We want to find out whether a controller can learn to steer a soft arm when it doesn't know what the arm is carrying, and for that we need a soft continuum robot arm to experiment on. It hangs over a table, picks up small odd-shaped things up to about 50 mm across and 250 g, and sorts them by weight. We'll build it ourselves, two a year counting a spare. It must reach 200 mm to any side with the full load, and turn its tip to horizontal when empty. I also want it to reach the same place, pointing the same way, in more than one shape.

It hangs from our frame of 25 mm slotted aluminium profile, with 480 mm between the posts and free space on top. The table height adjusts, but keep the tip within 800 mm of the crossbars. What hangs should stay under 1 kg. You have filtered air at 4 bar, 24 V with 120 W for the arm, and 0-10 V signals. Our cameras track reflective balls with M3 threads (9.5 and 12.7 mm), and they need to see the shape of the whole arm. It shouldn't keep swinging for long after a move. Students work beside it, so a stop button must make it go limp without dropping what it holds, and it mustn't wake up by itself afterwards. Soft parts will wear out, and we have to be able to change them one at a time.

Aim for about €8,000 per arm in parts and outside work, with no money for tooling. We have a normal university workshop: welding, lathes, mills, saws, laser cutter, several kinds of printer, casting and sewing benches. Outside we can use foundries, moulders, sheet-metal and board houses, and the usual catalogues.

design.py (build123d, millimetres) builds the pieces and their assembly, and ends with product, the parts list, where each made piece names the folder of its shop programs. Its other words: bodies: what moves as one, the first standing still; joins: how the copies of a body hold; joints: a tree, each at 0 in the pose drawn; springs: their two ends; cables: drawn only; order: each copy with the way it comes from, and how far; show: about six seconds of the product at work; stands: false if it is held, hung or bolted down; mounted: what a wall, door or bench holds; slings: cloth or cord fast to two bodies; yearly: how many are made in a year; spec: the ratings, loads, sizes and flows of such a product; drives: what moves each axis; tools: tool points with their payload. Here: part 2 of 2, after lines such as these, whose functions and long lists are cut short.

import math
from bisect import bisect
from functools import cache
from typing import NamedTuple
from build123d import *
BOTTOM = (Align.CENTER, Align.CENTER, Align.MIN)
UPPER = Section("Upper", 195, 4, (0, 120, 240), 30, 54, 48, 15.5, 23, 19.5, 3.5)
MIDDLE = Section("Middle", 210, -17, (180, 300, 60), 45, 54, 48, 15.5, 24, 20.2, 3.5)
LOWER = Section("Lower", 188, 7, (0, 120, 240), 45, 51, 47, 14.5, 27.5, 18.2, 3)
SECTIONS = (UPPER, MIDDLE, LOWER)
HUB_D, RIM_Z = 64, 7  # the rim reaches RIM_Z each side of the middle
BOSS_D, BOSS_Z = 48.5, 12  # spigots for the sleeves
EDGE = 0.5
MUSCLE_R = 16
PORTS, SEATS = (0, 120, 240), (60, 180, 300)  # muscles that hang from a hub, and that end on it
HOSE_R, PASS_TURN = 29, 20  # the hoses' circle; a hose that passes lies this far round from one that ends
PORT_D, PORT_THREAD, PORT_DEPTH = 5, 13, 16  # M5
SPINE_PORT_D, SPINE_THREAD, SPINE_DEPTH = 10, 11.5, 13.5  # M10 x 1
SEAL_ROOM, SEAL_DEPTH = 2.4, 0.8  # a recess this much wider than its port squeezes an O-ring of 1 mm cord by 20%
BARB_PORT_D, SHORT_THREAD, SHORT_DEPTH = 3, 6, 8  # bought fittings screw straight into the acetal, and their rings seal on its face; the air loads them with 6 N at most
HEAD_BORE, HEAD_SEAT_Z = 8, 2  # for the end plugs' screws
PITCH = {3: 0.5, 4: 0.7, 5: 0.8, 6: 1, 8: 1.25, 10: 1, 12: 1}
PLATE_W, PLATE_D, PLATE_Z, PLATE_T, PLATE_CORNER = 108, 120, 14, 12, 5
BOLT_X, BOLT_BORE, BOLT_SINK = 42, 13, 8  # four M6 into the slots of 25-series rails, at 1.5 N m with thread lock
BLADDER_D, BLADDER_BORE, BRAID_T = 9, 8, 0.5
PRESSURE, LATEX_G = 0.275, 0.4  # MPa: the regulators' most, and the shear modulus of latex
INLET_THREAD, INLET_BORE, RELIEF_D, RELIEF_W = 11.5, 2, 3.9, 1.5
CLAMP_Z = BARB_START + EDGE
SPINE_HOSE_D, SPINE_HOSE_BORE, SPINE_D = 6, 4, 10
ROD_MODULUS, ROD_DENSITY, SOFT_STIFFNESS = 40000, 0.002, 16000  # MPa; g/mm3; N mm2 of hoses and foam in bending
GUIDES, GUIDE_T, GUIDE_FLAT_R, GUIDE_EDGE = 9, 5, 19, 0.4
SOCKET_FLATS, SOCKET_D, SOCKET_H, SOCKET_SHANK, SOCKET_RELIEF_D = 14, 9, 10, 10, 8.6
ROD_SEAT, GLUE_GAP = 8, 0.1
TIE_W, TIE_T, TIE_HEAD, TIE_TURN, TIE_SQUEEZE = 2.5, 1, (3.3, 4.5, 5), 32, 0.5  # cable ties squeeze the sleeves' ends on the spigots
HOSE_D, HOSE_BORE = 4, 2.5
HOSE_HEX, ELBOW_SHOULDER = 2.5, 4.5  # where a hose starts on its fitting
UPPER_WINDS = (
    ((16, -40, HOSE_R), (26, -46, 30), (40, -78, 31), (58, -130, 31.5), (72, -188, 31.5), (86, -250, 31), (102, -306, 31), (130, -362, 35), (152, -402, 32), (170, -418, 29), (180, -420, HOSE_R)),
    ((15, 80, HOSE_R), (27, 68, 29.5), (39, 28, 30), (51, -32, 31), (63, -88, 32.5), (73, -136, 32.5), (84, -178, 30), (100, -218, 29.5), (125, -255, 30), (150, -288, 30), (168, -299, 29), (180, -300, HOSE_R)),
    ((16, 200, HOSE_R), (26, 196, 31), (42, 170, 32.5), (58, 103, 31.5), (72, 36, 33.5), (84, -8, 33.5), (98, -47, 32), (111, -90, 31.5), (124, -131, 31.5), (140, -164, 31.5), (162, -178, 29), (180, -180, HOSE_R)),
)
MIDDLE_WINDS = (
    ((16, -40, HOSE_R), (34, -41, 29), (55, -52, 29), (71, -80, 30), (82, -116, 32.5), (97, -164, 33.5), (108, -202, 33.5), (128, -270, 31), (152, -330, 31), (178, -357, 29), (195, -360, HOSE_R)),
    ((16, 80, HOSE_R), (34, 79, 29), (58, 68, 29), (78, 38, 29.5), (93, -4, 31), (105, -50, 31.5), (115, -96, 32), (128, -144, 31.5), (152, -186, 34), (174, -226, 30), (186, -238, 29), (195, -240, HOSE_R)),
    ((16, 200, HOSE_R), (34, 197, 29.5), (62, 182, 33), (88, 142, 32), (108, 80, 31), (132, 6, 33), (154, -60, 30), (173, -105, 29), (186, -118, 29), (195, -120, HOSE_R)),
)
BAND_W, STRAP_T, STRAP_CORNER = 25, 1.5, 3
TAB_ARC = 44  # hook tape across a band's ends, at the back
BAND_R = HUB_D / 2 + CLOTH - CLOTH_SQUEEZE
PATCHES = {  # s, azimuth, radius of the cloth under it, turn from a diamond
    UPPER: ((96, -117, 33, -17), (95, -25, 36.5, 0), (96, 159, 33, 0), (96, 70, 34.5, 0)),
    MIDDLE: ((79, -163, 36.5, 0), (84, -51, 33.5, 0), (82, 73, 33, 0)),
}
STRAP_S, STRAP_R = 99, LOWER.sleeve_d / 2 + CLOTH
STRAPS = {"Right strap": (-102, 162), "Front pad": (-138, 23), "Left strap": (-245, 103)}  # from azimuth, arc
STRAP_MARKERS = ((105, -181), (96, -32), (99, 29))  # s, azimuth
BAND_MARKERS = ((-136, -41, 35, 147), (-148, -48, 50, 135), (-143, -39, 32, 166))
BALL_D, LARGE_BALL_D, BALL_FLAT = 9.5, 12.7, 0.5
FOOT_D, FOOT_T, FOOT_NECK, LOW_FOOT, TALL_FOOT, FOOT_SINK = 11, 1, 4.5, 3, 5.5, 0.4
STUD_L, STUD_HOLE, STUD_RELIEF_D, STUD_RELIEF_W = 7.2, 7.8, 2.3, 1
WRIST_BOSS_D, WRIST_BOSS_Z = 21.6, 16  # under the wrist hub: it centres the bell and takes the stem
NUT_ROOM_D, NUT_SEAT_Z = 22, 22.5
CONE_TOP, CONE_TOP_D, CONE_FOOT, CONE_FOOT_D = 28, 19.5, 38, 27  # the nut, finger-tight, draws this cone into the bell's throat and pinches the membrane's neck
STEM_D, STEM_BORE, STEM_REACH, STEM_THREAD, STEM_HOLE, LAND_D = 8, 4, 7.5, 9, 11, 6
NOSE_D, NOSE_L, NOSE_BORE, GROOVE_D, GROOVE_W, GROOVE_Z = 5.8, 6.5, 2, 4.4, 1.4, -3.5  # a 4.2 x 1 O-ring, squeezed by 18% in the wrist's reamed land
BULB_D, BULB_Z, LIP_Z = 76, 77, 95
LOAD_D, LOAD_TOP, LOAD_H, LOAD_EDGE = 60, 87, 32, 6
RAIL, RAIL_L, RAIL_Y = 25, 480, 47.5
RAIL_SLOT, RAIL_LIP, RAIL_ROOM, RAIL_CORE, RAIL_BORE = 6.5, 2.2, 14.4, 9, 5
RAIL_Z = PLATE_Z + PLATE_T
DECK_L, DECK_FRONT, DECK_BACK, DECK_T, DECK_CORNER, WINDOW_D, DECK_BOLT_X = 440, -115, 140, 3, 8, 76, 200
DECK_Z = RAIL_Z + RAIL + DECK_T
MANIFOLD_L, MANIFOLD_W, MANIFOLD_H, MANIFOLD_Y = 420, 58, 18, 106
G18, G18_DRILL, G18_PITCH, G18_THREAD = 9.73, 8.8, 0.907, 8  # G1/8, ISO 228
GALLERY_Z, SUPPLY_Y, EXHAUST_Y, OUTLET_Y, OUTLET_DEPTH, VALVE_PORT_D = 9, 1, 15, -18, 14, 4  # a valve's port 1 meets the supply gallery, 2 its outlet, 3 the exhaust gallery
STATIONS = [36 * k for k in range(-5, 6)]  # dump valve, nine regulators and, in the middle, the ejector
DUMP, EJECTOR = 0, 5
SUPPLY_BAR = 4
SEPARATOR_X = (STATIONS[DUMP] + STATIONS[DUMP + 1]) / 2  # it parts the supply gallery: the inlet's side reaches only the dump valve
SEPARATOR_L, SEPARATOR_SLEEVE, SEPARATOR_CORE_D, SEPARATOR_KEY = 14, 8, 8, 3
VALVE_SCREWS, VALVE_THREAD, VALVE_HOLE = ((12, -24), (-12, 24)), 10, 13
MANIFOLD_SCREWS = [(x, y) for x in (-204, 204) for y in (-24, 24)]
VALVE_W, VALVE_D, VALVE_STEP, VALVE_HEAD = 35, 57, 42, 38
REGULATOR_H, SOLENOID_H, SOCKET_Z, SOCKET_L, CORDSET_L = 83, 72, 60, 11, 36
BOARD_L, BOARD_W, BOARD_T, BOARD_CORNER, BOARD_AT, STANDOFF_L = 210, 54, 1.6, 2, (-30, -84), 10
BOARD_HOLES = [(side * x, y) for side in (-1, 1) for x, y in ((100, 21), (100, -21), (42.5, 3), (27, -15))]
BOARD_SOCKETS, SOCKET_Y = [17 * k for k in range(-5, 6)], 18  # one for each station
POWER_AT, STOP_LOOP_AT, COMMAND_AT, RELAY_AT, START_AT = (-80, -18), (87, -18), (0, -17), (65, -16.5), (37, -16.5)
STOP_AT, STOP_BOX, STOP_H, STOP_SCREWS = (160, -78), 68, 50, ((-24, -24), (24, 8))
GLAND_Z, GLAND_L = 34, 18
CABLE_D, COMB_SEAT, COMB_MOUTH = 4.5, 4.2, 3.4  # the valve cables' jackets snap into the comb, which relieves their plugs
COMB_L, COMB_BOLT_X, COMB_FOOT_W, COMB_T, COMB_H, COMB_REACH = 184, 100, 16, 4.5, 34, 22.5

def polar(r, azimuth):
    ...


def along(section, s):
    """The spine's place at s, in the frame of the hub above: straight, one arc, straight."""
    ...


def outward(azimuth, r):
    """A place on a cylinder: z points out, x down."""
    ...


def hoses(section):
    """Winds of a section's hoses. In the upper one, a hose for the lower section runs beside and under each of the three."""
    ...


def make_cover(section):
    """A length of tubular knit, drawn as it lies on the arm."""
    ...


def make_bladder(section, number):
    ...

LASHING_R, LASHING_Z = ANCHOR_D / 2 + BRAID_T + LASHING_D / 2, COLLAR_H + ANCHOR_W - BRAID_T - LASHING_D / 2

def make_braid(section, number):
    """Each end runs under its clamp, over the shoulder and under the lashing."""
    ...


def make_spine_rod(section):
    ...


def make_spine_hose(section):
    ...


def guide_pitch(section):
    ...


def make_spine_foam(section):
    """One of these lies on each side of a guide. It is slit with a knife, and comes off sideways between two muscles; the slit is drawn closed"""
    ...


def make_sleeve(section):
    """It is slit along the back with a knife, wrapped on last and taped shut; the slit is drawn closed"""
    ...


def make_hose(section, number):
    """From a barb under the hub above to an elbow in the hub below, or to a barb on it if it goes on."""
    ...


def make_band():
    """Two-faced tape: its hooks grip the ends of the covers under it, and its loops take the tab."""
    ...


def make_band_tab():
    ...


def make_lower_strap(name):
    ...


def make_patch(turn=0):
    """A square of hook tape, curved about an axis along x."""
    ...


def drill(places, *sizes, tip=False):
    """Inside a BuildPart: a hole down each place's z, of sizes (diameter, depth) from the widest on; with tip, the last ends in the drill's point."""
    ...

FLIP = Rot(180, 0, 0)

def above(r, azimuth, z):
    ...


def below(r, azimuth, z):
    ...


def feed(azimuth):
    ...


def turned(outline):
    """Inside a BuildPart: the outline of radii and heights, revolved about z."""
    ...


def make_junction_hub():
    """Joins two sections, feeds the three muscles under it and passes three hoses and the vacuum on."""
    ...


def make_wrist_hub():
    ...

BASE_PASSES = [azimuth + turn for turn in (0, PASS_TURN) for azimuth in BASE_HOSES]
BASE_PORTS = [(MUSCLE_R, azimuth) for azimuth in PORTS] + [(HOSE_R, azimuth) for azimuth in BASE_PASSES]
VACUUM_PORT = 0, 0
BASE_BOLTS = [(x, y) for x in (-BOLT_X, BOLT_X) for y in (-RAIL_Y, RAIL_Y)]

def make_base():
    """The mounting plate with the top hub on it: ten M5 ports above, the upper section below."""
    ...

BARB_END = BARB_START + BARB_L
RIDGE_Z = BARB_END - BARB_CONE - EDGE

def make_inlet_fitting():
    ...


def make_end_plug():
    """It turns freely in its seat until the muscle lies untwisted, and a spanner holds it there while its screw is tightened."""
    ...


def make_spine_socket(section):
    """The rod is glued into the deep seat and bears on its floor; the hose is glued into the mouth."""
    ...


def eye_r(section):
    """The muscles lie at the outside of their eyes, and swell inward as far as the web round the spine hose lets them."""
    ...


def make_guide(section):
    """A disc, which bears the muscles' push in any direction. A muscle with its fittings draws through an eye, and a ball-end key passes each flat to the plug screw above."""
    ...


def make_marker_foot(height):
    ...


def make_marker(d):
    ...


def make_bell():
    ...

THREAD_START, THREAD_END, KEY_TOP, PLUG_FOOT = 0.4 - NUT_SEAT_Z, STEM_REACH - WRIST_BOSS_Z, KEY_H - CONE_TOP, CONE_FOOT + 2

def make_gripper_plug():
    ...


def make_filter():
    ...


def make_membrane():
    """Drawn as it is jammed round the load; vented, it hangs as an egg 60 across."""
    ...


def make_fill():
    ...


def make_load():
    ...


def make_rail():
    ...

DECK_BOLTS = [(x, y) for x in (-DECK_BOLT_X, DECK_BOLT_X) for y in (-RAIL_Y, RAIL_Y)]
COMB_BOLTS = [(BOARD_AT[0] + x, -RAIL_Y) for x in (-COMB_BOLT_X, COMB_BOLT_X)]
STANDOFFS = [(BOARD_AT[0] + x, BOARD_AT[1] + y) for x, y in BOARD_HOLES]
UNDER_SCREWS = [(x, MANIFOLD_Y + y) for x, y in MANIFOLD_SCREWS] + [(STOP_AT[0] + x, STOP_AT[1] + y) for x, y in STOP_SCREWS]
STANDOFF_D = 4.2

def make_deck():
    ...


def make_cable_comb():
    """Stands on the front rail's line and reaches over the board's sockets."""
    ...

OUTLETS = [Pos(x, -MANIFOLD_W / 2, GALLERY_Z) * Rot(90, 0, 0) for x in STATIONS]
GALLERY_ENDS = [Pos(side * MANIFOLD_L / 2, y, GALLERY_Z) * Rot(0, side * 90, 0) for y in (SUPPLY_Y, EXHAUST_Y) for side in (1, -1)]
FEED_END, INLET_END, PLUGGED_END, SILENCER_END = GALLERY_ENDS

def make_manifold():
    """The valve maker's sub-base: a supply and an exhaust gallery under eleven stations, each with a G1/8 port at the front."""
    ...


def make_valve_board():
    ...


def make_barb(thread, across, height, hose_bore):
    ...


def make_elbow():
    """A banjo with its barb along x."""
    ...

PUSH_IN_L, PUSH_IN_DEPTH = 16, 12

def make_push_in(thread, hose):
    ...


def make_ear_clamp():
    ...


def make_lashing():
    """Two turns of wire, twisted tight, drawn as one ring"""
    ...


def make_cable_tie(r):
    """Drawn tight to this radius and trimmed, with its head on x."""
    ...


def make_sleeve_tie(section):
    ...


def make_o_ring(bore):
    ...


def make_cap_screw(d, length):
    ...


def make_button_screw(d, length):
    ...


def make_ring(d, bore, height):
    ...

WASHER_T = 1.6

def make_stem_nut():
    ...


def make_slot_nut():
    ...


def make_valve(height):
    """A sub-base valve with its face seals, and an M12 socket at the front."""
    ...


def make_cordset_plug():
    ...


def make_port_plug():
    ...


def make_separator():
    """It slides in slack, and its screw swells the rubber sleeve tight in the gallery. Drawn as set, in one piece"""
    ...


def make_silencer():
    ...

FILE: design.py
def make_stop_button():
    with BuildPart() as button:
        Box(STOP_BOX, STOP_BOX, STOP_H, align=BOTTOM)
        fillet(button.edges().filter_by(Axis.Z), 6)
        turned([(0, STOP_H), (14, STOP_H), (14, STOP_H + 8), (10, STOP_H + 8), (10, STOP_H + 16), (20, STOP_H + 18), (20, STOP_H + 24), (14, STOP_H + 28), (0, STOP_H + 29)])
        with BuildSketch(Plane.YZ.offset(-STOP_BOX / 2)):
            with Locations((0, GLAND_Z)):
                RegularPolygon(7.5, 6, major_radius=False)
        extrude(amount=-GLAND_L)
        drill([Pos(x, y, 0) * FLIP for x, y in STOP_SCREWS], (4, 10))
    return button.part


def hub_frames():
    frames = [Location()]
    for section in SECTIONS:
        frames.append(frames[-1] * along(section, section.length))
    lowest = (frames[-1] * Pos(LOAD_D / 2 - LOAD_EDGE, 0, LOAD_EDGE - LOAD_TOP - LOAD_H)).position.Z - LOAD_EDGE
    return [Pos(0, 0, -lowest) * frame for frame in frames]


HUBS = hub_frames()
BASE, WRIST = HUBS[0], HUBS[3]
HEAD = dict(zip(SECTIONS, HUBS))  # the hub above each section
FOOT = dict(zip(SECTIONS, HUBS[1:]))  # and the one below
JUNCTIONS = [HEAD[section] * Rot(0, 0, section.muscles[0]) for section in (MIDDLE, LOWER)]
DECK = BASE * Pos(0, 0, DECK_Z)
MANIFOLD = DECK * Pos(0, MANIFOLD_Y, 0)
VALVES = [MANIFOLD * Pos(x, 0, MANIFOLD_H) for x in STATIONS]
WIDE_PORTS = [MANIFOLD * port for port in (OUTLETS[DUMP], OUTLETS[EJECTOR], FEED_END, INLET_END)]
REGULATED = [k for k in range(len(STATIONS)) if k not in (DUMP, EJECTOR)]
BOARD = DECK * Pos(*BOARD_AT, STANDOFF_L - DECK_T)
SOCKET = Pos(0, -VALVE_HEAD / 2 - SOCKET_L + 8, SOCKET_Z) * Rot(90, 0, 0)
MUSCLE_HEADS = [HEAD[section] * Rot(0, 0, azimuth) * below(MUSCLE_R, 0, BOSS_Z) for section in SECTIONS for azimuth in section.muscles]
MUSCLE_FEET = [FOOT[section] * Rot(0, 0, azimuth) * above(MUSCLE_R, 0, BOSS_Z) for section in SECTIONS for azimuth in section.muscles]


def outer_pair(section):
    """The two muscles on the outside of the bend."""
    return [HEAD[section] * Pos(0, polar(MUSCLE_R, azimuth)[1], 0) for azimuth in section.muscles[1:]]


def on_spine(section, count):
    """Places at the guides' pitch, from the top down."""
    return [HEAD[section] * along(section, section.length / 2 + (k - (count - 1) / 2) * guide_pitch(section)) * Rot(0, 0, section.muscles[0]) for k in range(count)]


def sleeve_ends(section):
    """Where the ties lie. A head rests on its hub's rim, between a hose and a slot."""
    s = (RIM_Z + BOSS_Z) / 2
    return [HEAD[section] * along(section, at) * Rot(0, 0, section.muscles[0] + turn + TIE_TURN) for at, turn in ((s, PORTS[0]), (section.length - s, SEATS[0]))]


def on_section(section, s, azimuth, r):
    return HEAD[section] * along(section, s) * outward(azimuth, r)


def on_lower_strap(name):
    return HEAD[LOWER] * along(LOWER, STRAP_S) * Rot(0, 0, STRAPS[name][0])


PATCH_PLACES = [on_section(section, s, azimuth, r) for section, patches in PATCHES.items() for s, azimuth, r, _ in patches]
TALL_FEET = [place * Pos(0, 0, STRAP_T - FOOT_SINK) for place in PATCH_PLACES]
LOW_FEET = [hub * outward(azimuth, BAND_R + STRAP_T - FOOT_SINK) for hub, azimuths in zip(HUBS[1:], BAND_MARKERS) for azimuth in azimuths]
LOW_FEET += [on_section(LOWER, s, azimuth, STRAP_R + STRAP_T - FOOT_SINK) for s, azimuth in STRAP_MARKERS]
MARKERS = [foot * Pos(0, 0, LOW_FOOT) for foot in LOW_FEET] + [foot * Pos(0, 0, TALL_FOOT) for foot in TALL_FEET]
HOSE_BARBS = [BASE * Rot(0, 0, azimuth) * below(HOSE_R, 0, RIM_Z) for azimuth in BASE_PASSES]
HOSE_BARBS += [HUBS[1] * Rot(0, 0, wind[-1][1] + PASS_TURN) * above(HOSE_R, 0, RIM_Z) for wind in UPPER_WINDS]
HOSE_BARBS += [HUBS[1] * Rot(0, 0, wind[0][1]) * below(HOSE_R, 0, RIM_Z) for wind in MIDDLE_WINDS]
ELBOWS = [hub * feed(wind[-1][1]) * Rot(0, 0, 180) for hub, winds in zip(HUBS[1:], (UPPER_WINDS, MIDDLE_WINDS)) for wind in winds]
SPINE_SOCKETS = [place for section in SECTIONS for place in (HEAD[section] * below(0, 0, BOSS_Z), FOOT[section] * above(0, 0, BOSS_Z))]
BOLT_SEATS = [BASE * Pos(x, y, PLATE_Z + BOLT_SINK) * FLIP for x, y in BASE_BOLTS]
SLOT_NUTS = [BASE * Pos(x, y, RAIL_Z + RAIL_LIP) for x, y in BASE_BOLTS] + [BASE * Pos(x, y, RAIL_Z + RAIL - RAIL_LIP) * FLIP for x, y in DECK_BOLTS + COMB_BOLTS]
COMB_SEATS = [DECK * Pos(x, y, COMB_T) for x, y in COMB_BOLTS]
BASE_FITTINGS = [BASE * above(r, azimuth, RAIL_Z) for r, azimuth in (*BASE_PORTS, VACUUM_PORT)]


def copies(piece, places):
    return [place * piece for place in places]


if __name__ == "__main__":
    assembly = Compound(children=[
        BASE * make_base(),  # Base-1
        *copies(make_junction_hub(), JUNCTIONS),  # Junction hub
        WRIST * Rot(0, 0, SEATS[0]) * make_wrist_hub(),  # Wrist hub-1
        *copies(make_inlet_fitting(), [head * Rot(0, 0, 30) for head in MUSCLE_HEADS]),  # Inlet fitting
        *copies(make_o_ring(PORT_D), [head * Pos(0, 0, -SEAL_DEPTH / 2) for head in MUSCLE_HEADS]),  # Inlet seal
        *copies(make_end_plug(), MUSCLE_FEET),  # End plug
        *copies(make_cap_screw(4, 16), [foot * Pos(0, 0, HEAD_SEAT_Z - BOSS_Z) * FLIP for foot in MUSCLE_FEET]),  # Plug screw
        *copies(make_ear_clamp(), [end * Pos(0, 0, CLAMP_Z) for end in MUSCLE_HEADS + MUSCLE_FEET]),  # Ear clamp
        *copies(make_lashing(), [end * Pos(0, 0, LASHING_Z) for end in MUSCLE_HEADS + MUSCLE_FEET]),  # Lashing wire
        HEAD[UPPER] * make_bladder(UPPER, 0),  # Upper inner bladder-1
        *copies(make_bladder(UPPER, 1), outer_pair(UPPER)),  # Upper outer bladder
        HEAD[MIDDLE] * make_bladder(MIDDLE, 0),  # Middle inner bladder-1
        *copies(make_bladder(MIDDLE, 1), outer_pair(MIDDLE)),  # Middle outer bladder
        HEAD[LOWER] * make_bladder(LOWER, 0),  # Lower inner bladder-1
        *copies(make_bladder(LOWER, 1), outer_pair(LOWER)),  # Lower outer bladder
        HEAD[UPPER] * make_braid(UPPER, 0),  # Upper inner braid-1
        *copies(make_braid(UPPER, 1), outer_pair(UPPER)),  # Upper outer braid
        HEAD[MIDDLE] * make_braid(MIDDLE, 0),  # Middle inner braid-1
        *copies(make_braid(MIDDLE, 1), outer_pair(MIDDLE)),  # Middle outer braid
        HEAD[LOWER] * make_braid(LOWER, 0),  # Lower inner braid-1
        *copies(make_braid(LOWER, 1), outer_pair(LOWER)),  # Lower outer braid
        *copies(make_spine_socket(UPPER), SPINE_SOCKETS[:4]),  # Spine socket
        *copies(make_spine_socket(LOWER), SPINE_SOCKETS[4:]),  # Small spine socket
        *copies(make_o_ring(SPINE_PORT_D), [seat * Pos(0, 0, -SEAL_DEPTH / 2) for seat in SPINE_SOCKETS]),  # Socket seal
        HEAD[UPPER] * make_spine_rod(UPPER),  # Upper spine rod-1
        HEAD[MIDDLE] * make_spine_rod(MIDDLE),  # Middle spine rod-1
        HEAD[LOWER] * make_spine_rod(LOWER),  # Lower spine rod-1
        HEAD[UPPER] * make_spine_hose(UPPER),  # Upper spine hose-1
        HEAD[MIDDLE] * make_spine_hose(MIDDLE),  # Middle spine hose-1
        HEAD[LOWER] * make_spine_hose(LOWER),  # Lower spine hose-1
        *copies(make_spine_foam(UPPER), on_spine(UPPER, GUIDES + 1)),  # Upper spine foam
        *copies(make_spine_foam(MIDDLE), on_spine(MIDDLE, GUIDES + 1)),  # Middle spine foam
        *copies(make_spine_foam(LOWER), on_spine(LOWER, GUIDES + 1)),  # Lower spine foam
        *copies(make_guide(UPPER), on_spine(UPPER, GUIDES)),  # Guide
        *copies(make_guide(MIDDLE), on_spine(MIDDLE, GUIDES)),  # Large guide
        *copies(make_guide(LOWER), on_spine(LOWER, GUIDES)),  # Small guide
        HEAD[UPPER] * make_sleeve(UPPER),  # Upper sleeve-1
        HEAD[MIDDLE] * make_sleeve(MIDDLE),  # Middle sleeve-1
        HEAD[LOWER] * make_sleeve(LOWER),  # Lower sleeve-1
        *copies(make_sleeve_tie(UPPER), sleeve_ends(UPPER) + sleeve_ends(MIDDLE)),  # Sleeve tie
        *copies(make_sleeve_tie(LOWER), sleeve_ends(LOWER)),  # Small sleeve tie
        *copies(make_barb(BARB_PORT_D, 4.5, HOSE_HEX, HOSE_BORE), HOSE_BARBS),  # Hose barb
        *copies(make_elbow(), ELBOWS),  # Feed elbow
        HEAD[UPPER] * make_hose(UPPER, 0),  # Upper hose A-1
        HEAD[UPPER] * make_hose(UPPER, 1),  # Upper hose B-1
        HEAD[UPPER] * make_hose(UPPER, 2),  # Upper hose C-1
        HEAD[UPPER] * make_hose(UPPER, 3),  # Upper hose D-1
        HEAD[UPPER] * make_hose(UPPER, 4),  # Upper hose E-1
        HEAD[UPPER] * make_hose(UPPER, 5),  # Upper hose F-1
        HEAD[MIDDLE] * make_hose(MIDDLE, 0),  # Middle hose A-1
        HEAD[MIDDLE] * make_hose(MIDDLE, 1),  # Middle hose B-1
        HEAD[MIDDLE] * make_hose(MIDDLE, 2),  # Middle hose C-1
        HEAD[UPPER] * make_cover(UPPER),  # Upper cover-1
        HEAD[MIDDLE] * make_cover(MIDDLE),  # Middle cover-1
        HEAD[LOWER] * make_cover(LOWER),  # Lower cover-1
        BASE * Rot(0, 0, 90) * make_cable_tie(BAND_R),  # Hem tie-1
        *copies(make_band(), [hub * Rot(0, 0, 90) for hub in HUBS[1:]]),  # Band
        *copies(make_band_tab(), [hub * Rot(0, 0, 90 - TAB_ARC / 2) for hub in HUBS[1:]]),  # Band tab
        PATCH_PLACES[0] * make_patch(PATCHES[UPPER][0][3]),  # Slanted patch-1
        *copies(make_patch(), PATCH_PLACES[1:]),  # Patch
        on_lower_strap("Right strap") * make_lower_strap("Right strap"),  # Right strap-1
        on_lower_strap("Front pad") * make_lower_strap("Front pad"),  # Front pad-1
        on_lower_strap("Left strap") * make_lower_strap("Left strap"),  # Left strap-1
        *copies(make_marker_foot(LOW_FOOT), LOW_FEET),  # Low marker foot
        *copies(make_marker_foot(TALL_FOOT), TALL_FEET),  # Tall marker foot
        *copies(make_marker(LARGE_BALL_D), MARKERS[:2]),  # Large marker
        *copies(make_marker(BALL_D), MARKERS[2:]),  # Marker
        WRIST * make_bell(),  # Gripper bell-1
        WRIST * make_gripper_plug(),  # Gripper plug-1
        WRIST * Pos(0, 0, GROOVE_Z) * make_o_ring(4.2),  # Stem seal-1
        WRIST * Pos(0, 0, -PLUG_FOOT) * make_filter(),  # Filter-1
        WRIST * make_membrane(),  # Membrane-1
        WRIST * make_fill(),  # Coffee fill-1
        WRIST * Pos(0, 0, -NUT_SEAT_Z) * make_ring(16, 8.4, WASHER_T),  # Stem washer-1
        WRIST * Pos(0, 0, WASHER_T - NUT_SEAT_Z) * make_stem_nut(),  # Stem nut-1
        WRIST * Pos(0, 0, -LOAD_TOP) * make_load(),  # Load-1
        *copies(make_push_in(5, HOSE_D), BASE_FITTINGS[:-1]),  # Base fitting
        BASE_FITTINGS[-1] * make_push_in(5, SPINE_HOSE_D),  # Vacuum fitting-1
        *copies(make_rail(), [BASE * Pos(0, y, RAIL_Z + RAIL / 2) for y in (-RAIL_Y, RAIL_Y)]),  # Rail
        *copies(make_slot_nut(), SLOT_NUTS),  # Slot nut
        *copies(make_ring(12, 6.4, WASHER_T), BOLT_SEATS + COMB_SEATS),  # Washer
        *copies(make_cap_screw(6, 12), [seat * Pos(0, 0, WASHER_T) for seat in BOLT_SEATS]),  # Base screw
        DECK * Pos(0, 0, -DECK_T) * make_deck(),  # Deck-1
        *copies(make_button_screw(6, 10), [DECK * Pos(x, y) for x, y in DECK_BOLTS]),  # Deck screw
        MANIFOLD * make_manifold(),  # Manifold-1
        *copies(make_button_screw(4, 12), [DECK * Pos(x, y, -DECK_T) * FLIP for x, y in UNDER_SCREWS]),  # Under screw
        *copies(make_valve(REGULATOR_H), [VALVES[k] for k in REGULATED]),  # Regulator
        VALVES[DUMP] * make_valve(SOLENOID_H),  # Dump valve-1
        VALVES[EJECTOR] * make_valve(SOLENOID_H),  # Ejector-1
        *copies(make_cap_screw(4, 50), [valve * Pos(x, y, VALVE_STEP) for valve in VALVES for x, y in VALVE_SCREWS]),  # Valve screw
        *copies(make_cordset_plug(), [valve * SOCKET for valve in VALVES]),  # Cordset plug
        *copies(make_push_in(G18, HOSE_D), [MANIFOLD * OUTLETS[k] for k in REGULATED]),  # Outlet fitting
        *copies(make_push_in(G18, SPINE_HOSE_D), WIDE_PORTS),  # Wide fitting
        MANIFOLD * Pos(SEPARATOR_X, SUPPLY_Y, GALLERY_Z) * Rot(0, -90, 0) * make_separator(),  # Gallery separator-1
        MANIFOLD * PLUGGED_END * make_port_plug(),  # Port plug-1
        MANIFOLD * SILENCER_END * make_silencer(),  # Silencer-1
        *copies(make_ring(STANDOFF_D, 3, STANDOFF_L), [DECK * Pos(x, y, -DECK_T) for x, y in STANDOFFS]),  # Standoff
        BOARD * make_valve_board(),  # Valve board-1
        *copies(make_button_screw(3, 6), [BOARD * Pos(x, y, BOARD_T) for x, y in BOARD_HOLES]),  # Board screw
        DECK * Pos(BOARD_AT[0], -RAIL_Y) * make_cable_comb(),  # Cable comb-1
        *copies(make_button_screw(6, 16), [seat * Pos(0, 0, WASHER_T) for seat in COMB_SEATS]),  # Comb screw
        DECK * Pos(*STOP_AT) * make_stop_button(),  # Stop button-1
    ])


# ---- The product
CREAM, BLACK, PALE = "#f0dcae fabric", "#141212 fabric", "#e9e4d8 plastic"


def made(name, material, finish, **more):
    return {name: {"folder": name.lower().replace(" ", "_"), "material": material, "finish": finish, **more}}


def bought(name, what, material=None, finish=None, grams=None, **more):
    return {name: {"bought": what, **({"material": material, "finish": finish} if material else {}), **({"grams": grams} if grams else {}), **more}}


def thread(male, d, place, length, pitch=None):
    return {"male": male, "d": d, "pitch": pitch or PITCH[d], "from": list(place.position), "to": list((place * Pos(0, 0, -length)).position)}


def male(d, length, pitch=None):
    return [thread(True, d, Location(), length, pitch)]


def named(piece, *numbers):
    return [f"{piece}-{n}" for n in numbers or (1,)]


def first(piece, count):
    return named(piece, *range(1, count + 1))


def three(section, kind):
    """A section's bladders or braids, in the order of its muscles."""
    return [f"{section.name} inner {kind}-1", *first(f"{section.name} outer {kind}", 2)]


def hose_names(section):
    return [f"{section.name} hose {letter}-1" for letter in "ABCDEF"[: len(hoses(section))]]


def guide_names(section):
    return first({UPPER: "Guide", MIDDLE: "Large guide", LOWER: "Small guide"}[section], GUIDES)


def up(place):
    return [round(v, 6) for v in Plane(place).z_dir]


def put(names, place=None, travel=30, **more):
    """A step: the copies come down the place's z."""
    return {"put": [names] if isinstance(names, str) else names, **({"from": up(place), "travel": travel} if place is not None else {}), **more}


def tapped(d, places, length):
    return [thread(False, d, place, length) for place in places]


PORT_THREADS = tapped(PORT_D, [below(MUSCLE_R, a, BOSS_Z) for a in PORTS], PORT_THREAD) + tapped(SPINE_PORT_D, [below(0, 0, BOSS_Z)], SPINE_THREAD)
SEAT_THREADS = tapped(SPINE_PORT_D, [above(0, 0, BOSS_Z)], SPINE_THREAD)
SHANK_THREAD = [thread(True, SPINE_PORT_D, Pos(0, 0, -RELIEF_W), SOCKET_SHANK - RELIEF_W)]
BASE_THREADS = tapped(PORT_D, [above(r, a, RAIL_Z) for r, a in (*BASE_PORTS, VACUUM_PORT)], SHORT_THREAD) + tapped(BARB_PORT_D, [below(HOSE_R, a, RIM_Z) for a in BASE_PASSES], SHORT_THREAD)
HOSE_THREADS = tapped(BARB_PORT_D, [place for a in PORTS for place in (feed(a), above(HOSE_R, a + PASS_TURN, RIM_Z), below(HOSE_R, a + PASS_TURN, RIM_Z))], SHORT_THREAD)
MANIFOLD_THREADS = [thread(False, G18, port, G18_THREAD, G18_PITCH) for port in OUTLETS + GALLERY_ENDS] + tapped(4, [Pos(x, y) * FLIP for x, y in MANIFOLD_SCREWS], MANIFOLD_H)
MANIFOLD_THREADS += tapped(4, [Pos(x + dx, y, MANIFOLD_H) for x in STATIONS for dx, y in VALVE_SCREWS], VALVE_THREAD)
SOCKET_THREAD = [thread(True, 12, SOCKET * FLIP, 8)]  # M12 x 1, IEC 61076-2-101
pieces = {
    **made("Base", "acetal (POM)", PALE, threads=PORT_THREADS + BASE_THREADS),
    **made("Junction hub", "acetal (POM)", PALE, threads=PORT_THREADS + SEAT_THREADS + HOSE_THREADS),
    **made("Wrist hub", "acetal (POM)", "black plastic", threads=SEAT_THREADS + tapped(STEM_D, [below(0, 0, WRIST_BOSS_Z)], STEM_THREAD)),
    **made("Inlet fitting", "brass C360", "brass", threads=[thread(True, PORT_D, Pos(0, 0, -RELIEF_W), INLET_THREAD - RELIEF_W)]),
    **made("End plug", "aluminium 6061-T6", "aluminium"),
    **made("Spine socket", "aluminium 6061-T6", "aluminium", threads=SHANK_THREAD),
    **made("Small spine socket", "aluminium 6061-T6", "aluminium", threads=SHANK_THREAD),
    **made("Guide", "PA12", PALE),
    **made("Large guide", "PA12", PALE),
    **made("Small guide", "PA12", PALE),
    **bought("Socket seal", "ORING 10x1"),
    **bought("Inlet seal", "ORING 5x1"),
    **bought("Plug screw", "ISO4762 M4x16"),
    **bought("Ear clamp", "stepless ear clamp 11.3, closing range 9.6 to 11.3", "stainless steel 304", "stainless steel"),
    **bought("Lashing wire", "soft stainless locking wire 0.8, two turns", "stainless steel 304", "stainless steel", flexible=True),
    **{name: piece for tie in ("Sleeve tie", "Small sleeve tie", "Hem tie") for name, piece in bought(tie, "nylon cable tie 2.5 x 250", "PA6", "#efe0bc plastic", flexible=True).items()},
    **bought("Hose barb", "barb fitting M3 with sealing ring, for 4 x 2.5 hose", "brass C360", "brass", threads=male(3, 3)),
    **bought("Feed elbow", "swivel barb elbow M3 with sealing ring, for 4 x 2.5 hose", "brass C360", "brass", threads=male(3, 3)),
    **made("Band", "fabric", BLACK),
    **made("Band tab", "fabric", BLACK),
    **made("Patch", "fabric", BLACK),
    **made("Slanted patch", "fabric", BLACK),
    **{name: piece for strap in STRAPS for name, piece in made(strap, "fabric", BLACK).items()},
    **made("Low marker foot", "ABS", "black plastic"),
    **made("Tall marker foot", "ABS", "black plastic"),
    **bought("Marker", "retroreflective marker 9.5, M3", "ABS", "#c9c9c6 plastic", threads=[thread(False, 3, FLIP, STUD_HOLE)]),
    **bought("Large marker", "retroreflective marker 12.7, M3", "ABS", "#c9c9c6 plastic", threads=[thread(False, 3, FLIP, STUD_HOLE)]),
    **made("Gripper bell", "PA12", "#24466e plastic"),
    **made("Gripper plug", "aluminium 6061-T6", "aluminium", threads=[thread(True, STEM_D, Pos(0, 0, THREAD_END), THREAD_END - THREAD_START)]),
    **bought("Stem seal", "ORING 4.2x1"),
    **made("Filter", "felt", "white felt"),
    **bought("Membrane", "latex balloon, 16 inch, neck trimmed", "rubber NR", "#27477f rubber"),
    **bought("Coffee fill", "ground coffee, 160 ml", "foam", "#3b2415 foam", 64),
    **bought("Stem washer", "ISO7089 M8"),
    **bought("Stem nut", "ISO4035 M8"),
    **bought("Load", "test object, 30 g", "ABS", "#f58a14 plastic", 30, prop=True),
    **bought("Base fitting", "push-in fitting M5 for 4 mm hose", "brass C360", "nickel", 4, threads=male(5, 4)),
    **bought("Vacuum fitting", "push-in fitting M5 for 6 mm hose", "brass C360", "nickel", 5, threads=male(5, 4)),
    **bought("Outlet fitting", "push-in fitting G1/8 for 4 mm hose", "brass C360", "nickel", 8, threads=male(G18, 6, G18_PITCH)),
    **bought("Wide fitting", "push-in fitting G1/8 for 6 mm hose", "brass C360", "nickel", 8, threads=male(G18, 6, G18_PITCH)),
    **bought("Port plug", "blanking plug G1/8 with seal", "brass C360", "nickel", threads=male(G18, 6, G18_PITCH)),
    **bought("Gallery separator", f"pressure-zone separator of the valves' series for the {G18_DRILL} gallery, expanding NBR sleeve, 10 bar", "brass C360", "brass"),
    **bought("Silencer", "sintered silencer G1/8", "brass C360", "brass", 8, threads=male(G18, 6, G18_PITCH)),
    **made("Rail", "aluminium 6063-T6", "aluminium"),
    **bought("Slot nut", "slot nut M6, 25 series", "mild steel S235", "zinc steel", threads=[thread(False, 6, FLIP, 4)]),
    **bought("Washer", "ISO7089 M6"),
    **bought("Base screw", "ISO4762 M6x12"),
    **made("Deck", "aluminium 5052-H32", "aluminium"),
    **bought("Deck screw", "ISO7380 M6x10"),

    **bought("Manifold", "sub-base manifold of the valves' series, 11 stations, G1/8", "aluminium 6063-T6", "aluminium", threads=MANIFOLD_THREADS),
    **bought("Under screw", "ISO7380 M4x12"),
    **bought("Regulator", "proportional pressure regulator, 0-10 V for 0-2.75 bar, outlet exhausts on loss of power or signal, 24 V 0.5 A, sub-base", "aluminium 6061-T6", "black paint", 250, threads=SOCKET_THREAD),
    **bought("Dump valve", "3/2 soft-start and dump valve, normally closed, 24 V 4 W, sub-base", "aluminium 6061-T6", "dark grey paint", 200, threads=SOCKET_THREAD),
    **bought("Ejector", "vacuum ejector -85 kPa with check valve, suction solenoid and vent solenoid, 24 V 2 x 4 W, sub-base", "aluminium 6061-T6", "dark grey paint", 200, threads=SOCKET_THREAD),
    **bought("Valve screw", "ISO4762 M4x50"),
    **bought("Cordset plug", "M12 five-pin cordset plug", "PVC", "black plastic", 12, threads=[thread(False, 12, FLIP, 8)]),
    **bought("Standoff", f"STANDOFF M3x{STANDOFF_L}"),
    **made("Valve board", "FR4", "green"),
    **bought("Board screw", "ISO7045 M3x6"),
    **made("Cable comb", "PA12", "white plastic"),
    **bought("Comb screw", "ISO7380 M6x16"),
    **bought("Stop button", "latching emergency stop switch in its box with cable gland, 24 V 10 A", "PC", "#c0281e plastic", 150, threads=[thread(False, 4, Pos(x, y) * FLIP, 10) for x, y in STOP_SCREWS]),
}
for section in SECTIONS:
    for side in ("inner", "outer"):
        pieces |= made(f"{section.name} {side} bladder", "rubber NR", "#c8923c rubber")
        pieces |= bought(f"{section.name} {side} braid", f"braided nylon sleeving, {section.braid_d} across at {section.braid} degrees, cut to length, ends fused", "fabric", "#26262a fabric")
    pieces |= bought(f"{section.name} spine rod", f"pultruded glass-fibre rod {section.rod_d}, cut to length", "glass fibre", "white plastic", round(ROD_DENSITY * math.pi * section.rod_d**2 / 4 * section.length, 1), flexible=True)
    pieces |= bought(f"{section.name} spine hose", f"polyurethane hose {SPINE_HOSE_D} x {SPINE_HOSE_BORE}, cut to length", "TPU", "#5b8fd0 plastic")
    pieces |= made(f"{section.name} spine foam", "foam", "#8c8c88 foam") | made(f"{section.name} sleeve", "foam", "#d9d2c0 foam")
    for name in hose_names(section):
        pieces |= bought(name[:-2], "polyurethane hose 4 x 2.5, cut to length", "TPU", "#efe6cf plastic")
    pieces |= bought(f"{section.name} cover", "seamless tubular stretch knit (stockinette), cut to length with 15% of slack", "fabric", CREAM)

# Each marker with its foot, what the foot is stuck on, and its place
PATCH_NAMES = ["Slanted patch-1", *first("Patch", len(PATCH_PLACES) - 1)]
CARRIERS = [f"Band-{k + 1}" for k, azimuths in enumerate(BAND_MARKERS) for _ in azimuths] + ["Left strap-1", "Right strap-1", "Right strap-1"] + PATCH_NAMES
MARKED = list(zip(first("Large marker", 2) + first("Marker", len(MARKERS) - 2), first("Low marker foot", len(LOW_FEET)) + first("Tall marker foot", len(TALL_FEET)), CARRIERS, MARKERS))
STUCK = {  # what is stuck on each cover, and its place
    UPPER: list(zip(PATCH_NAMES[:4], PATCH_PLACES)),
    MIDDLE: list(zip(PATCH_NAMES[4:], PATCH_PLACES[4:])),
    LOWER: [(f"{name}-1", on_section(LOWER, STRAP_S, start + arc / 2, STRAP_R)) for name, (start, arc) in STRAPS.items()],
}
HUB_NAMES = ["Base-1", "Junction hub-1", "Junction hub-2", "Wrist hub-1"]
HUB_BODIES = ["base", "first junction", "second junction", "wrist"]
GRIPPER = ["Gripper plug-1", "Stem seal-1", "Filter-1", "Membrane-1", "Coffee fill-1", "Gripper bell-1", "Stem washer-1", "Stem nut-1"]
HOSE_ENDS = {UPPER: list(zip(first("Hose barb", 6), first("Feed elbow", 3) + named("Hose barb", 7, 8, 9))), MIDDLE: list(zip(named("Hose barb", 10, 11, 12), named("Feed elbow", 4, 5, 6))), LOWER: []}
BINDINGS = ["Hem tie-1", *first("Band", 3)]
SLEEVE_TIES = {UPPER: named("Sleeve tie", 1, 2), MIDDLE: named("Sleeve tie", 3, 4), LOWER: first("Small sleeve tie", 2)}
SOCKET_NAMES = first("Spine socket", 4) + first("Small spine socket", 2)


def muscle_pull(section, shortening):
    """Newtons at full pressure. F = P (pi/4 D2 (3 cos2 - 1) + pi (D t (2 sin - 1 / sin) - t2)), with P less what it takes to stretch the latex."""
    open_d = (section.braid_d - BRAID_T) / math.sin(math.radians(section.braid))
    cosine = math.cos(math.radians(section.braid)) * (1 - shortening / (section.length - 2 * (BOSS_Z + RIDGE_Z + EDGE)))
    sine, latex, latex_d = math.sqrt(1 - cosine**2), (BLADDER_D - BLADDER_BORE) / 2, (BLADDER_D + BLADDER_BORE) / 2
    stretch = (open_d * sine - BRAID_T) / latex_d
    wall, pressure = BRAID_T / 2 + latex / stretch, PRESSURE - 2 * LATEX_G * latex / latex_d * (1 - stretch**-4)
    return pressure * math.pi * (open_d**2 / 4 * (3 * cosine**2 - 1) + open_d * wall * (2 * sine - 1 / sine) - wall**2)


def torque(section, lever, bend):
    """N m that are left for the load, after the section's own stiffness."""
    turn, stiffness = math.radians(bend), ROD_MODULUS * math.pi * section.rod_d**4 / 64 + SOFT_STIFFNESS
    return math.floor((muscle_pull(section, lever * turn) * lever - stiffness * turn / (section.length - 2 * BOSS_Z)) / 100) / 10


FITTING_SEATS = dict(zip(first("Hose barb", 12) + first("Feed elbow", 6) + first("Base fitting", 9) + ["Vacuum fitting-1"], HOSE_BARBS + ELBOWS + BASE_FITTINGS))
FITTING_SEATS |= dict(zip(first("Socket seal", 6) + SOCKET_NAMES, 2 * SPINE_SOCKETS))


def screw_in(fittings):
    return [put(fitting, FITTING_SEATS[fitting]) for fitting in fittings]


def socket_names(n):
    return [f"Socket seal-{n}", SOCKET_NAMES[n - 1]]


bodies = {name: [hub] for name, hub in zip(HUB_BODIES, HUB_NAMES)}
bodies["base"] += first("Base fitting", 9) + ["Vacuum fitting-1"]
joins, joints, drives, slings, springs = [], [], [], [], []
order = [put("Base-1"), *screw_in(bodies["base"][1:] + socket_names(1) + first("Hose barb", 6))]
for k, section in enumerate(SECTIONS):
    name, head, foot = section.name, HEAD[section], FOOT[section]
    over, body, under = HUB_BODIES[k], f"{name.lower()} section", HUB_BODIES[k + 1]
    numbers = [3 * k + n for n in (1, 2, 3)]
    bladders, braids, guides, foams, ties = three(section, "bladder"), three(section, "braid"), guide_names(section), first(f"{name} spine foam", GUIDES + 1), SLEEVE_TIES[section]
    rod, spine, sleeve, cover = (f"{name} {piece}-1" for piece in ("spine rod", "spine hose", "sleeve", "cover"))
    head_barbs, foot_barbs = ([ends[n] for ends in HOSE_ENDS[section]] for n in (0, 1))
    soft = [*bladders, *braids, spine, sleeve, *hose_names(section), cover]
    flexing = foams[GUIDES // 2 :][:2]  # on each side of the middle guide

    bodies[body] = soft + [rod, *guides[1:-1], *(foam for foam in foams[1:-1] if foam not in flexing)] + [copy for copy, _ in STUCK[section]]
    bodies[over] += [guides[0], foams[0], flexing[0], ties[0], *socket_names(2 * k + 1), *head_barbs]
    bodies[over] += [f"{piece}-{n}" for piece in ("Inlet fitting", "Inlet seal", "Ear clamp", "Lashing wire") for n in numbers]
    bodies[under] += [guides[-1], foams[-1], flexing[1], ties[1], *socket_names(2 * k + 2), *foot_barbs, f"Band-{k + 1}", f"Band tab-{k + 1}"]
    bodies[under] += [copy for n in numbers for copy in (f"End plug-{n}", f"Plug screw-{n}", f"Ear clamp-{n + 9}", f"Lashing wire-{n + 9}")]
    slings += [[copy, over, under] for copy in soft]
    springs += [{"copy": rod, "from": [over, list((head * Pos(0, 0, ROD_SEAT - BOSS_Z)).position)], "to": [under, list((foot * Pos(0, 0, BOSS_Z - ROD_SEAT)).position)]}]

    for n, bladder, braid in zip(numbers, bladders, braids):
        for end, fitting in ((n, f"Inlet fitting-{n}"), (n + 9, f"End plug-{n}")):
            joins += [[bladder, fitting, "press"], [f"Ear clamp-{end}", braid, "crimp"], [f"Lashing wire-{end}", braid, "tie"], [braid, fitting, "crimp"]]
        joins += [[braid, bladder, "crimp"]]
    for socket, tie, hub in zip(SOCKET_NAMES[2 * k :], ties, HUB_NAMES[k:]):
        joins += [[spine, socket, "glue"], [tie, sleeve, "clamp"], [tie, hub, "tie"], [sleeve, hub, "press"], [cover, hub, "press"]]
    joins += [[copy, spine, "press"] for copy in guides + foams]
    for hose, ends in zip(hose_names(section), HOSE_ENDS[section]):
        joins += [[hose, end, "press"] for end in ends]
    joins += [[binding, cover, "tie"] for binding in BINDINGS[k : k + 2]]
    joins += [[copy, cover, "sew"] for copy, _ in STUCK[section]]
    joins += [[f"Band tab-{k + 1}", f"Band-{k + 1}", "sew"]]  # sewn to one end; it hooks onto the other, and opens by hand

    middle = head * along(section, section.length / 2)
    sideways, forward = f"{name.lower()} sideways", f"{name.lower()} forward"
    joints += [
        {"name": forward, "type": "hinge", "on": over, "moves": body, "at": list(middle.position), "axis": list(-Plane(middle).x_dir), "range": [-section.swing, section.swing], "flexes": flexing[0]},
        {"name": sideways, "type": "hinge", "on": body, "moves": under, "at": list(middle.position), "axis": [0, -1, 0], "range": [-section.swing - section.bend, section.swing - section.bend], "flexes": flexing[1]},
    ]
    # All three muscles work both axes against the spine; the one with the longest lever is named, with the spine where it bends. The lever is that of the guides' eyes.
    # "rated" holds at the end of the range and "peak" when straight, each for that axis alone; the controller keeps the two together within the swing
    for joint, by, lever in ((forward, [flexing[0], bladders[1]], polar(eye_r(section), 120)[1]), (sideways, [flexing[1], bladders[0]], eye_r(section))):
        drives += [{"joint": joint, "by": by, "rated": torque(section, lever, section.swing), "peak": torque(section, lever, 0), "speed": 60, "brake": False}]

    order += [put(rod, head * FLIP), put(spine, along=rod)]
    for n, bladder, braid in zip(numbers, bladders, braids):
        top, bottom = MUSCLE_HEADS[n - 1], MUSCLE_FEET[n - 1]
        muscle = [put(bladder), put(braid, along=bladder), put(f"Ear clamp-{n}", top * FLIP), put(f"Ear clamp-{n + 9}", bottom * FLIP)]
        muscle += [put(f"Inlet fitting-{n}", top * FLIP), put(f"End plug-{n}", bottom * FLIP), *(put(wire, in_place="wound") for wire in named("Lashing wire", n, n + 9)), put(f"Inlet seal-{n}", top * FLIP)]
        order += [{"group": f"muscle {n}", "steps": muscle}, put(f"@muscle {n}", top, 20)]
    order += [put(copy, along=spine) for pair in zip(foams, guides) for copy in pair] + [put(foams[-1], along=spine)]
    hanging = [*socket_names(2 * k + 3), *(ends[0] for ends in HOSE_ENDS[SECTIONS[k + 1]])] if section != LOWER else []
    hub_steps = [put(HUB_NAMES[k + 1]), *screw_in([*socket_names(2 * k + 2), *foot_barbs, *hanging])]
    order += [{"group": under, "steps": hub_steps}, put(f"@{under}", foot * FLIP), put(named("Plug screw", *numbers), foot * FLIP)]

# The sleeves go on last, so plugs and spine are fitted in the open. To change a muscle, the covers are rolled back and two sleeves are opened:
# a ball-end key then undoes its plug screw, and it unscrews and draws out through the guides.
order += [put(copy, in_place="wound") for section in SECTIONS for copy in (f"{section.name} sleeve-1", *SLEEVE_TIES[section], *hose_names(section))]
COVERS = [f"{section.name} cover-1" for section in SECTIONS]
for section, cover in zip(SECTIONS, COVERS):  # a cover gets its patches on the bench, and is pulled over the arm
    order += [{"group": cover[:-2], "steps": [put(cover), *(put(copy, place) for copy, place in STUCK[section])]}, put(f"@{cover[:-2]}", in_place="threaded")]
joins += [[binding, hub, "tie"] for binding, hub in zip(BINDINGS, HUB_NAMES)]
order += [put(binding, in_place="wound") for binding in BINDINGS] + [put(first("Band tab", 3), Rot(-90, 0, 0))]
for marker, marker_foot, carrier, place in MARKED:
    next(members for members in bodies.values() if carrier in members).extend((marker, marker_foot))
    joins += [[marker_foot, carrier, "glue"]]
    order += [put(marker_foot, place), put(marker, place)]

bodies["wrist"] += GRIPPER + ["Load-1"]
joins += [["Filter-1", "Gripper plug-1", "glue"], ["Membrane-1", "Gripper plug-1", "press"], *([standoff, "Deck-1", "press"] for standoff in first("Standoff", len(STANDOFFS)))]
joins += [["Gallery separator-1", "Manifold-1", "press"]]
joins += [["Load-1", "Membrane-1", "clamp"]]  # the jammed grains hold the load until the gripper is vented
order += [
    {"group": "gripper", "steps": [
        put("Membrane-1"), put("Coffee fill-1", in_place="poured"),
        {"group": "plug", "steps": [put("Gripper plug-1"), put("Filter-1", WRIST * FLIP)]}, put("@plug", WRIST),
        put("Gripper bell-1", WRIST, 70), put("Stem washer-1", WRIST), put("Stem nut-1", WRIST), put("Stem seal-1", WRIST),
    ]},
    put("@gripper", WRIST * FLIP),
    *(step for k, nuts in ((1, (1, 3, 9, 10, 5, 7)), (2, (2, 4, 6, 8))) for step in (
        {"group": f"rail {k}", "steps": [put(f"Rail-{k}"), *(put(f"Slot nut-{n}", Rot(0, math.copysign(90, SLOT_NUTS[n - 1].position.X), 0), 260) for n in nuts)]},
        put(f"@rail {k}", BASE),
    )),
    put(first("Washer", 4), BASE * FLIP), put(first("Base screw", 4), BASE * FLIP),
    {"group": "valve deck", "steps": [
        put("Deck-1"), put(first("Standoff", len(STANDOFFS)), BASE * FLIP), put(["Manifold-1", "Stop button-1"], BASE), put(first("Under screw", 6), BASE * FLIP),
        put(first("Outlet fitting", 9) + first("Wide fitting", 2), OUTLETS[0]),
        put("Gallery separator-1", INLET_END, MANIFOLD_L / 2 + SEPARATOR_X + SEPARATOR_L),
        put("Silencer-1", SILENCER_END), put("Wide fitting-4", INLET_END), put(["Wide fitting-3", "Port plug-1"], FEED_END),
        put([*first("Regulator", 9), "Dump valve-1", "Ejector-1"], BASE), put(first("Valve screw", 22), BASE, 100), put(first("Cordset plug", 11), SOCKET),
        put("Valve board-1", BASE), put(first("Board screw", len(STANDOFFS)), BASE),
    ]},
    put("@valve deck", BASE), put(first("Deck screw", 4), BASE),
    put("Cable comb-1", BASE), put(named("Washer", 5, 6), BASE), put(first("Comb screw", 2), BASE),
    put("Load-1", WRIST * FLIP),
]


def lead(d, finish, *stations):
    """A cable or hose on the deck through (x, y, z, direction), measured from the deck's top."""
    return {"d": d, "finish": finish, "through": [["base", list((DECK * Pos(x, y, z)).position), list(Vector(way).normalized())] for x, y, z, way in stations]}


def supply_hose(d, station, r, azimuth):
    """Out of the manifold, up in an arch, and down through the deck's window into the base."""
    x, y, bend = STATIONS[station], MANIFOLD_Y - MANIFOLD_W / 2 - PUSH_IN_L, 20
    px, py = polar(r, azimuth)
    run, z = Vector(px - x, py - y + bend), GALLERY_Z + bend
    rise = min(run.length / 2, 18 + run.length / 8)
    arch = [(x + run.X * t, y - bend + run.Y * t, z + rise, run) for t in sorted({rise / run.length, 1 - rise / run.length})]
    return lead(d, "#efe6cf plastic", (x, y + PUSH_IN_DEPTH - 1, GALLERY_Z, (0, -1, 0)), (x, y, GALLERY_Z, (0, -1, 0)), (x, y - bend, z, (0, 0, 1)), *arch, (px, py, z, (0, 0, -1)), (px, py, RAIL_Z + PUSH_IN_L - PUSH_IN_DEPTH + 1 - DECK_Z, (0, 0, -1)))


def link_hose(bend=20, loop=36):
    """From the dump valve's outlet along the deck, under the other hoses and clear of the deck's screw, and round into the far end of the supply gallery"""
    x, y = STATIONS[DUMP], MANIFOLD_Y - MANIFOLD_W / 2 - PUSH_IN_L
    end_x, end_y, lying = MANIFOLD_L / 2 + PUSH_IN_L, MANIFOLD_Y + SUPPLY_Y, SPINE_HOSE_D / 2
    start = (x, y + PUSH_IN_DEPTH - 1, GALLERY_Z, (0, -1, 0)), (x, y, GALLERY_Z, (0, -1, 0)), (x + bend, y - bend, GALLERY_Z, (1, 0, 0))
    run = [(STATIONS[k], y - bend, lying, (1, 0, 0)) for k in (DUMP + 2, -3)]
    turn = (end_x, end_y - 2 * loop, GALLERY_Z, (1, 0, 0)), (end_x + loop, end_y - loop, GALLERY_Z, (0, 1, 0)), (end_x, end_y, GALLERY_Z, (-1, 0, 0))
    return lead(SPINE_HOSE_D, "#efe6cf plastic", *start, *run, *turn, (end_x - PUSH_IN_DEPTH + 1, end_y, GALLERY_Z, (-1, 0, 0)))


def valve_cable(station):
    x, y, z = STATIONS[station], MANIFOLD_Y + SOCKET.position.Y - CORDSET_L, MANIFOLD_H + SOCKET_Z
    bx, by = BOARD_AT[0] + BOARD_SOCKETS[station], BOARD_AT[1] + SOCKET_Y
    return lead(CABLE_D, "black rubber", (x, y, z, (0, -1, 0)), ((x + bx) / 2, -10, z + 4, (bx - x, -70, 0)), (bx, by, COMB_H + 4, (0, 0, -1)), (bx, by, BOARD_TOP, (0, 0, -1)))


def stop_cable(bend=17):
    """Out of the gland, and round into the front of its terminal."""
    x, y, z = BOARD_AT[0] + STOP_LOOP_AT[0], BOARD_AT[1] + STOP_LOOP_AT[1], BOARD_TOP + 4
    gland = STOP_AT[0] - STOP_BOX / 2 - GLAND_L, STOP_AT[1], GLAND_Z, (-1, 0, 0)
    loop = (x + 2 * bend, STOP_AT[1] - bend - 3, GLAND_Z - 4, (0, -1, -0.4)), (x + bend, y - 2 * bend, z + 3, (-1, 0, -0.2)), (x, y - bend + 2, z, (0, 1, 0))
    return lead(5, "black rubber", gland, *loop, (x, y - 3, z, (0, 1, 0)))


BOARD_TOP = STANDOFF_L - DECK_T + BOARD_T
# Air: 4 bar, filtered to 5 um, enters the supply gallery's left end at Wide fitting-4, and the separator lets it reach only port 1 of the dump valve.
#   Port 2 (Wide fitting-1) feeds the rest of the gallery from its right end (Wide fitting-3) by the 6 x 4 link hose.
#   Without power the dump valve shuts the inlet at port 1, and empties link hose and gallery from port 2 to port 3 and the silencer.
#   Each regulator feeds one muscle by one hose; the ejector draws on the spine hose and so on the gripper, and vents it to let go.
# Rail 24 V, 6.3 A: from the laboratory's 150 W supply, which limits its own current, to terminal J1 and fuse F1 of the valve board.
# Rail 24 V switched, 5 A: through the stop button's closed contact (its cable ends on J2) and relay K1 (8 A) to all eleven valves, each behind its own 0.75 A resettable fuse.
#   The nine regulators take 0.5 A each, a 0-10 V command and give 0-10 V back, by their M12 cordsets on J11-J14 and J16-J20.
#   The dump valve (J10, 0.17 A) is on while this rail is. The ejector's suction and vent coils (J15, 0.17 A each) are switched by Q1 and Q2, from one 0-10 V signal on J3.
#   Two comparators read it: from 3 V Q1 turns suction on, and from 7 V Q2 vents and holds Q1 off. An open lead reads as 0 V, with both off.
#   The stop button drops all of them: each regulator exhausts its muscle through the silencer, and the ejector's check valve keeps the load in the gripper.
#   K1 drops too, and only the start button SW1 picks it up again: neither a released stop nor returning power moves the arm, and a reversed supply can't close it.
#   K1's second contact tells the controller by J3, which sets its commands to zero while that is open.
# Commands and readings go by J3 to the input/output chassis. The cameras that follow the markers belong to the laboratory.
cables = [
    *(supply_hose(HOSE_D, station, *BASE_PORTS[port]) for station, port in zip(REGULATED, (8, 5, 1, 7, 4, 0, 6, 3, 2))),
    supply_hose(SPINE_HOSE_D, EJECTOR, 0, 0),
    *(valve_cable(station) for station in range(len(STATIONS))),
    stop_cable(),
    link_hose(),
]


def pose(sideways, forward, seconds):
    """Bends of the three sections from straight."""
    move = {f"{section.name.lower()} sideways": bend - section.bend for section, bend in zip(SECTIONS, sideways)}
    return {"move": move | {f"{section.name.lower()} forward": bend for section, bend in zip(SECTIONS, forward)}, "seconds": seconds}


product = {
    "name": "Soft continuum arm",
    "yearly": 2,
    "pieces": pieces,
    "bodies": bodies,
    "joins": joins,
    "joints": joints,
    "drives": drives,
    "slings": slings,
    "springs": springs,
    "tools": [{"on": "Membrane-1", "at": list((WRIST * Pos(0, 0, -LIP_Z)).position), "payload_kg": 0.25}],
    "cables": cables,
    "order": order,
    "show": [
        pose((-14, -22, -10), (0, 0, 0), 1.2),
        pose((0, -8, 4), (14, 10, 14), 1),
        pose((18, 4, 20), (0, 0, 0), 1),
        pose((2, -8, 4), (-14, -10, -14), 1),
        pose((-13, -20, 22), (8, 6, -10), 1.2),
        pose([section.bend for section in SECTIONS], (0, 0, 0), 1),
    ],
    "stands": False,
    "mounted": ["Rail-1", "Rail-2"],
    "spec": {
        "grams": 7250,
        "volts": 24,
        "watts": 120,
        "flows": [
            *({"of": "air", "bar": 10 * PRESSURE, "in": list((BASE * above(r, azimuth, RAIL_Z + 2)).position), "out": list((MUSCLE_HEADS[muscle] * Pos(0, 0, BARB_END + 3)).position), "bore": 1.4} for (r, azimuth), muscle in zip(BASE_PORTS, (0, 1, 2, 4, 5, 3, 6, 7, 8))),
            {"of": "air", "bar": 0.85, "in": list((WRIST * Pos(0, 0, 3 - CONE_FOOT)).position), "out": list((BASE * above(0, 0, RAIL_Z + 2)).position), "bore": NOSE_BORE},
            *({"of": "air", "bar": SUPPLY_BAR, "in": list((MANIFOLD * end * Pos(0, 0, 2)).position), "out": list((VALVES[station] * Pos(0, SUPPLY_Y, 2)).position), "bore": 3} for end, station in ((INLET_END, DUMP), (FEED_END, DUMP + 1))),
        ],
    },
}
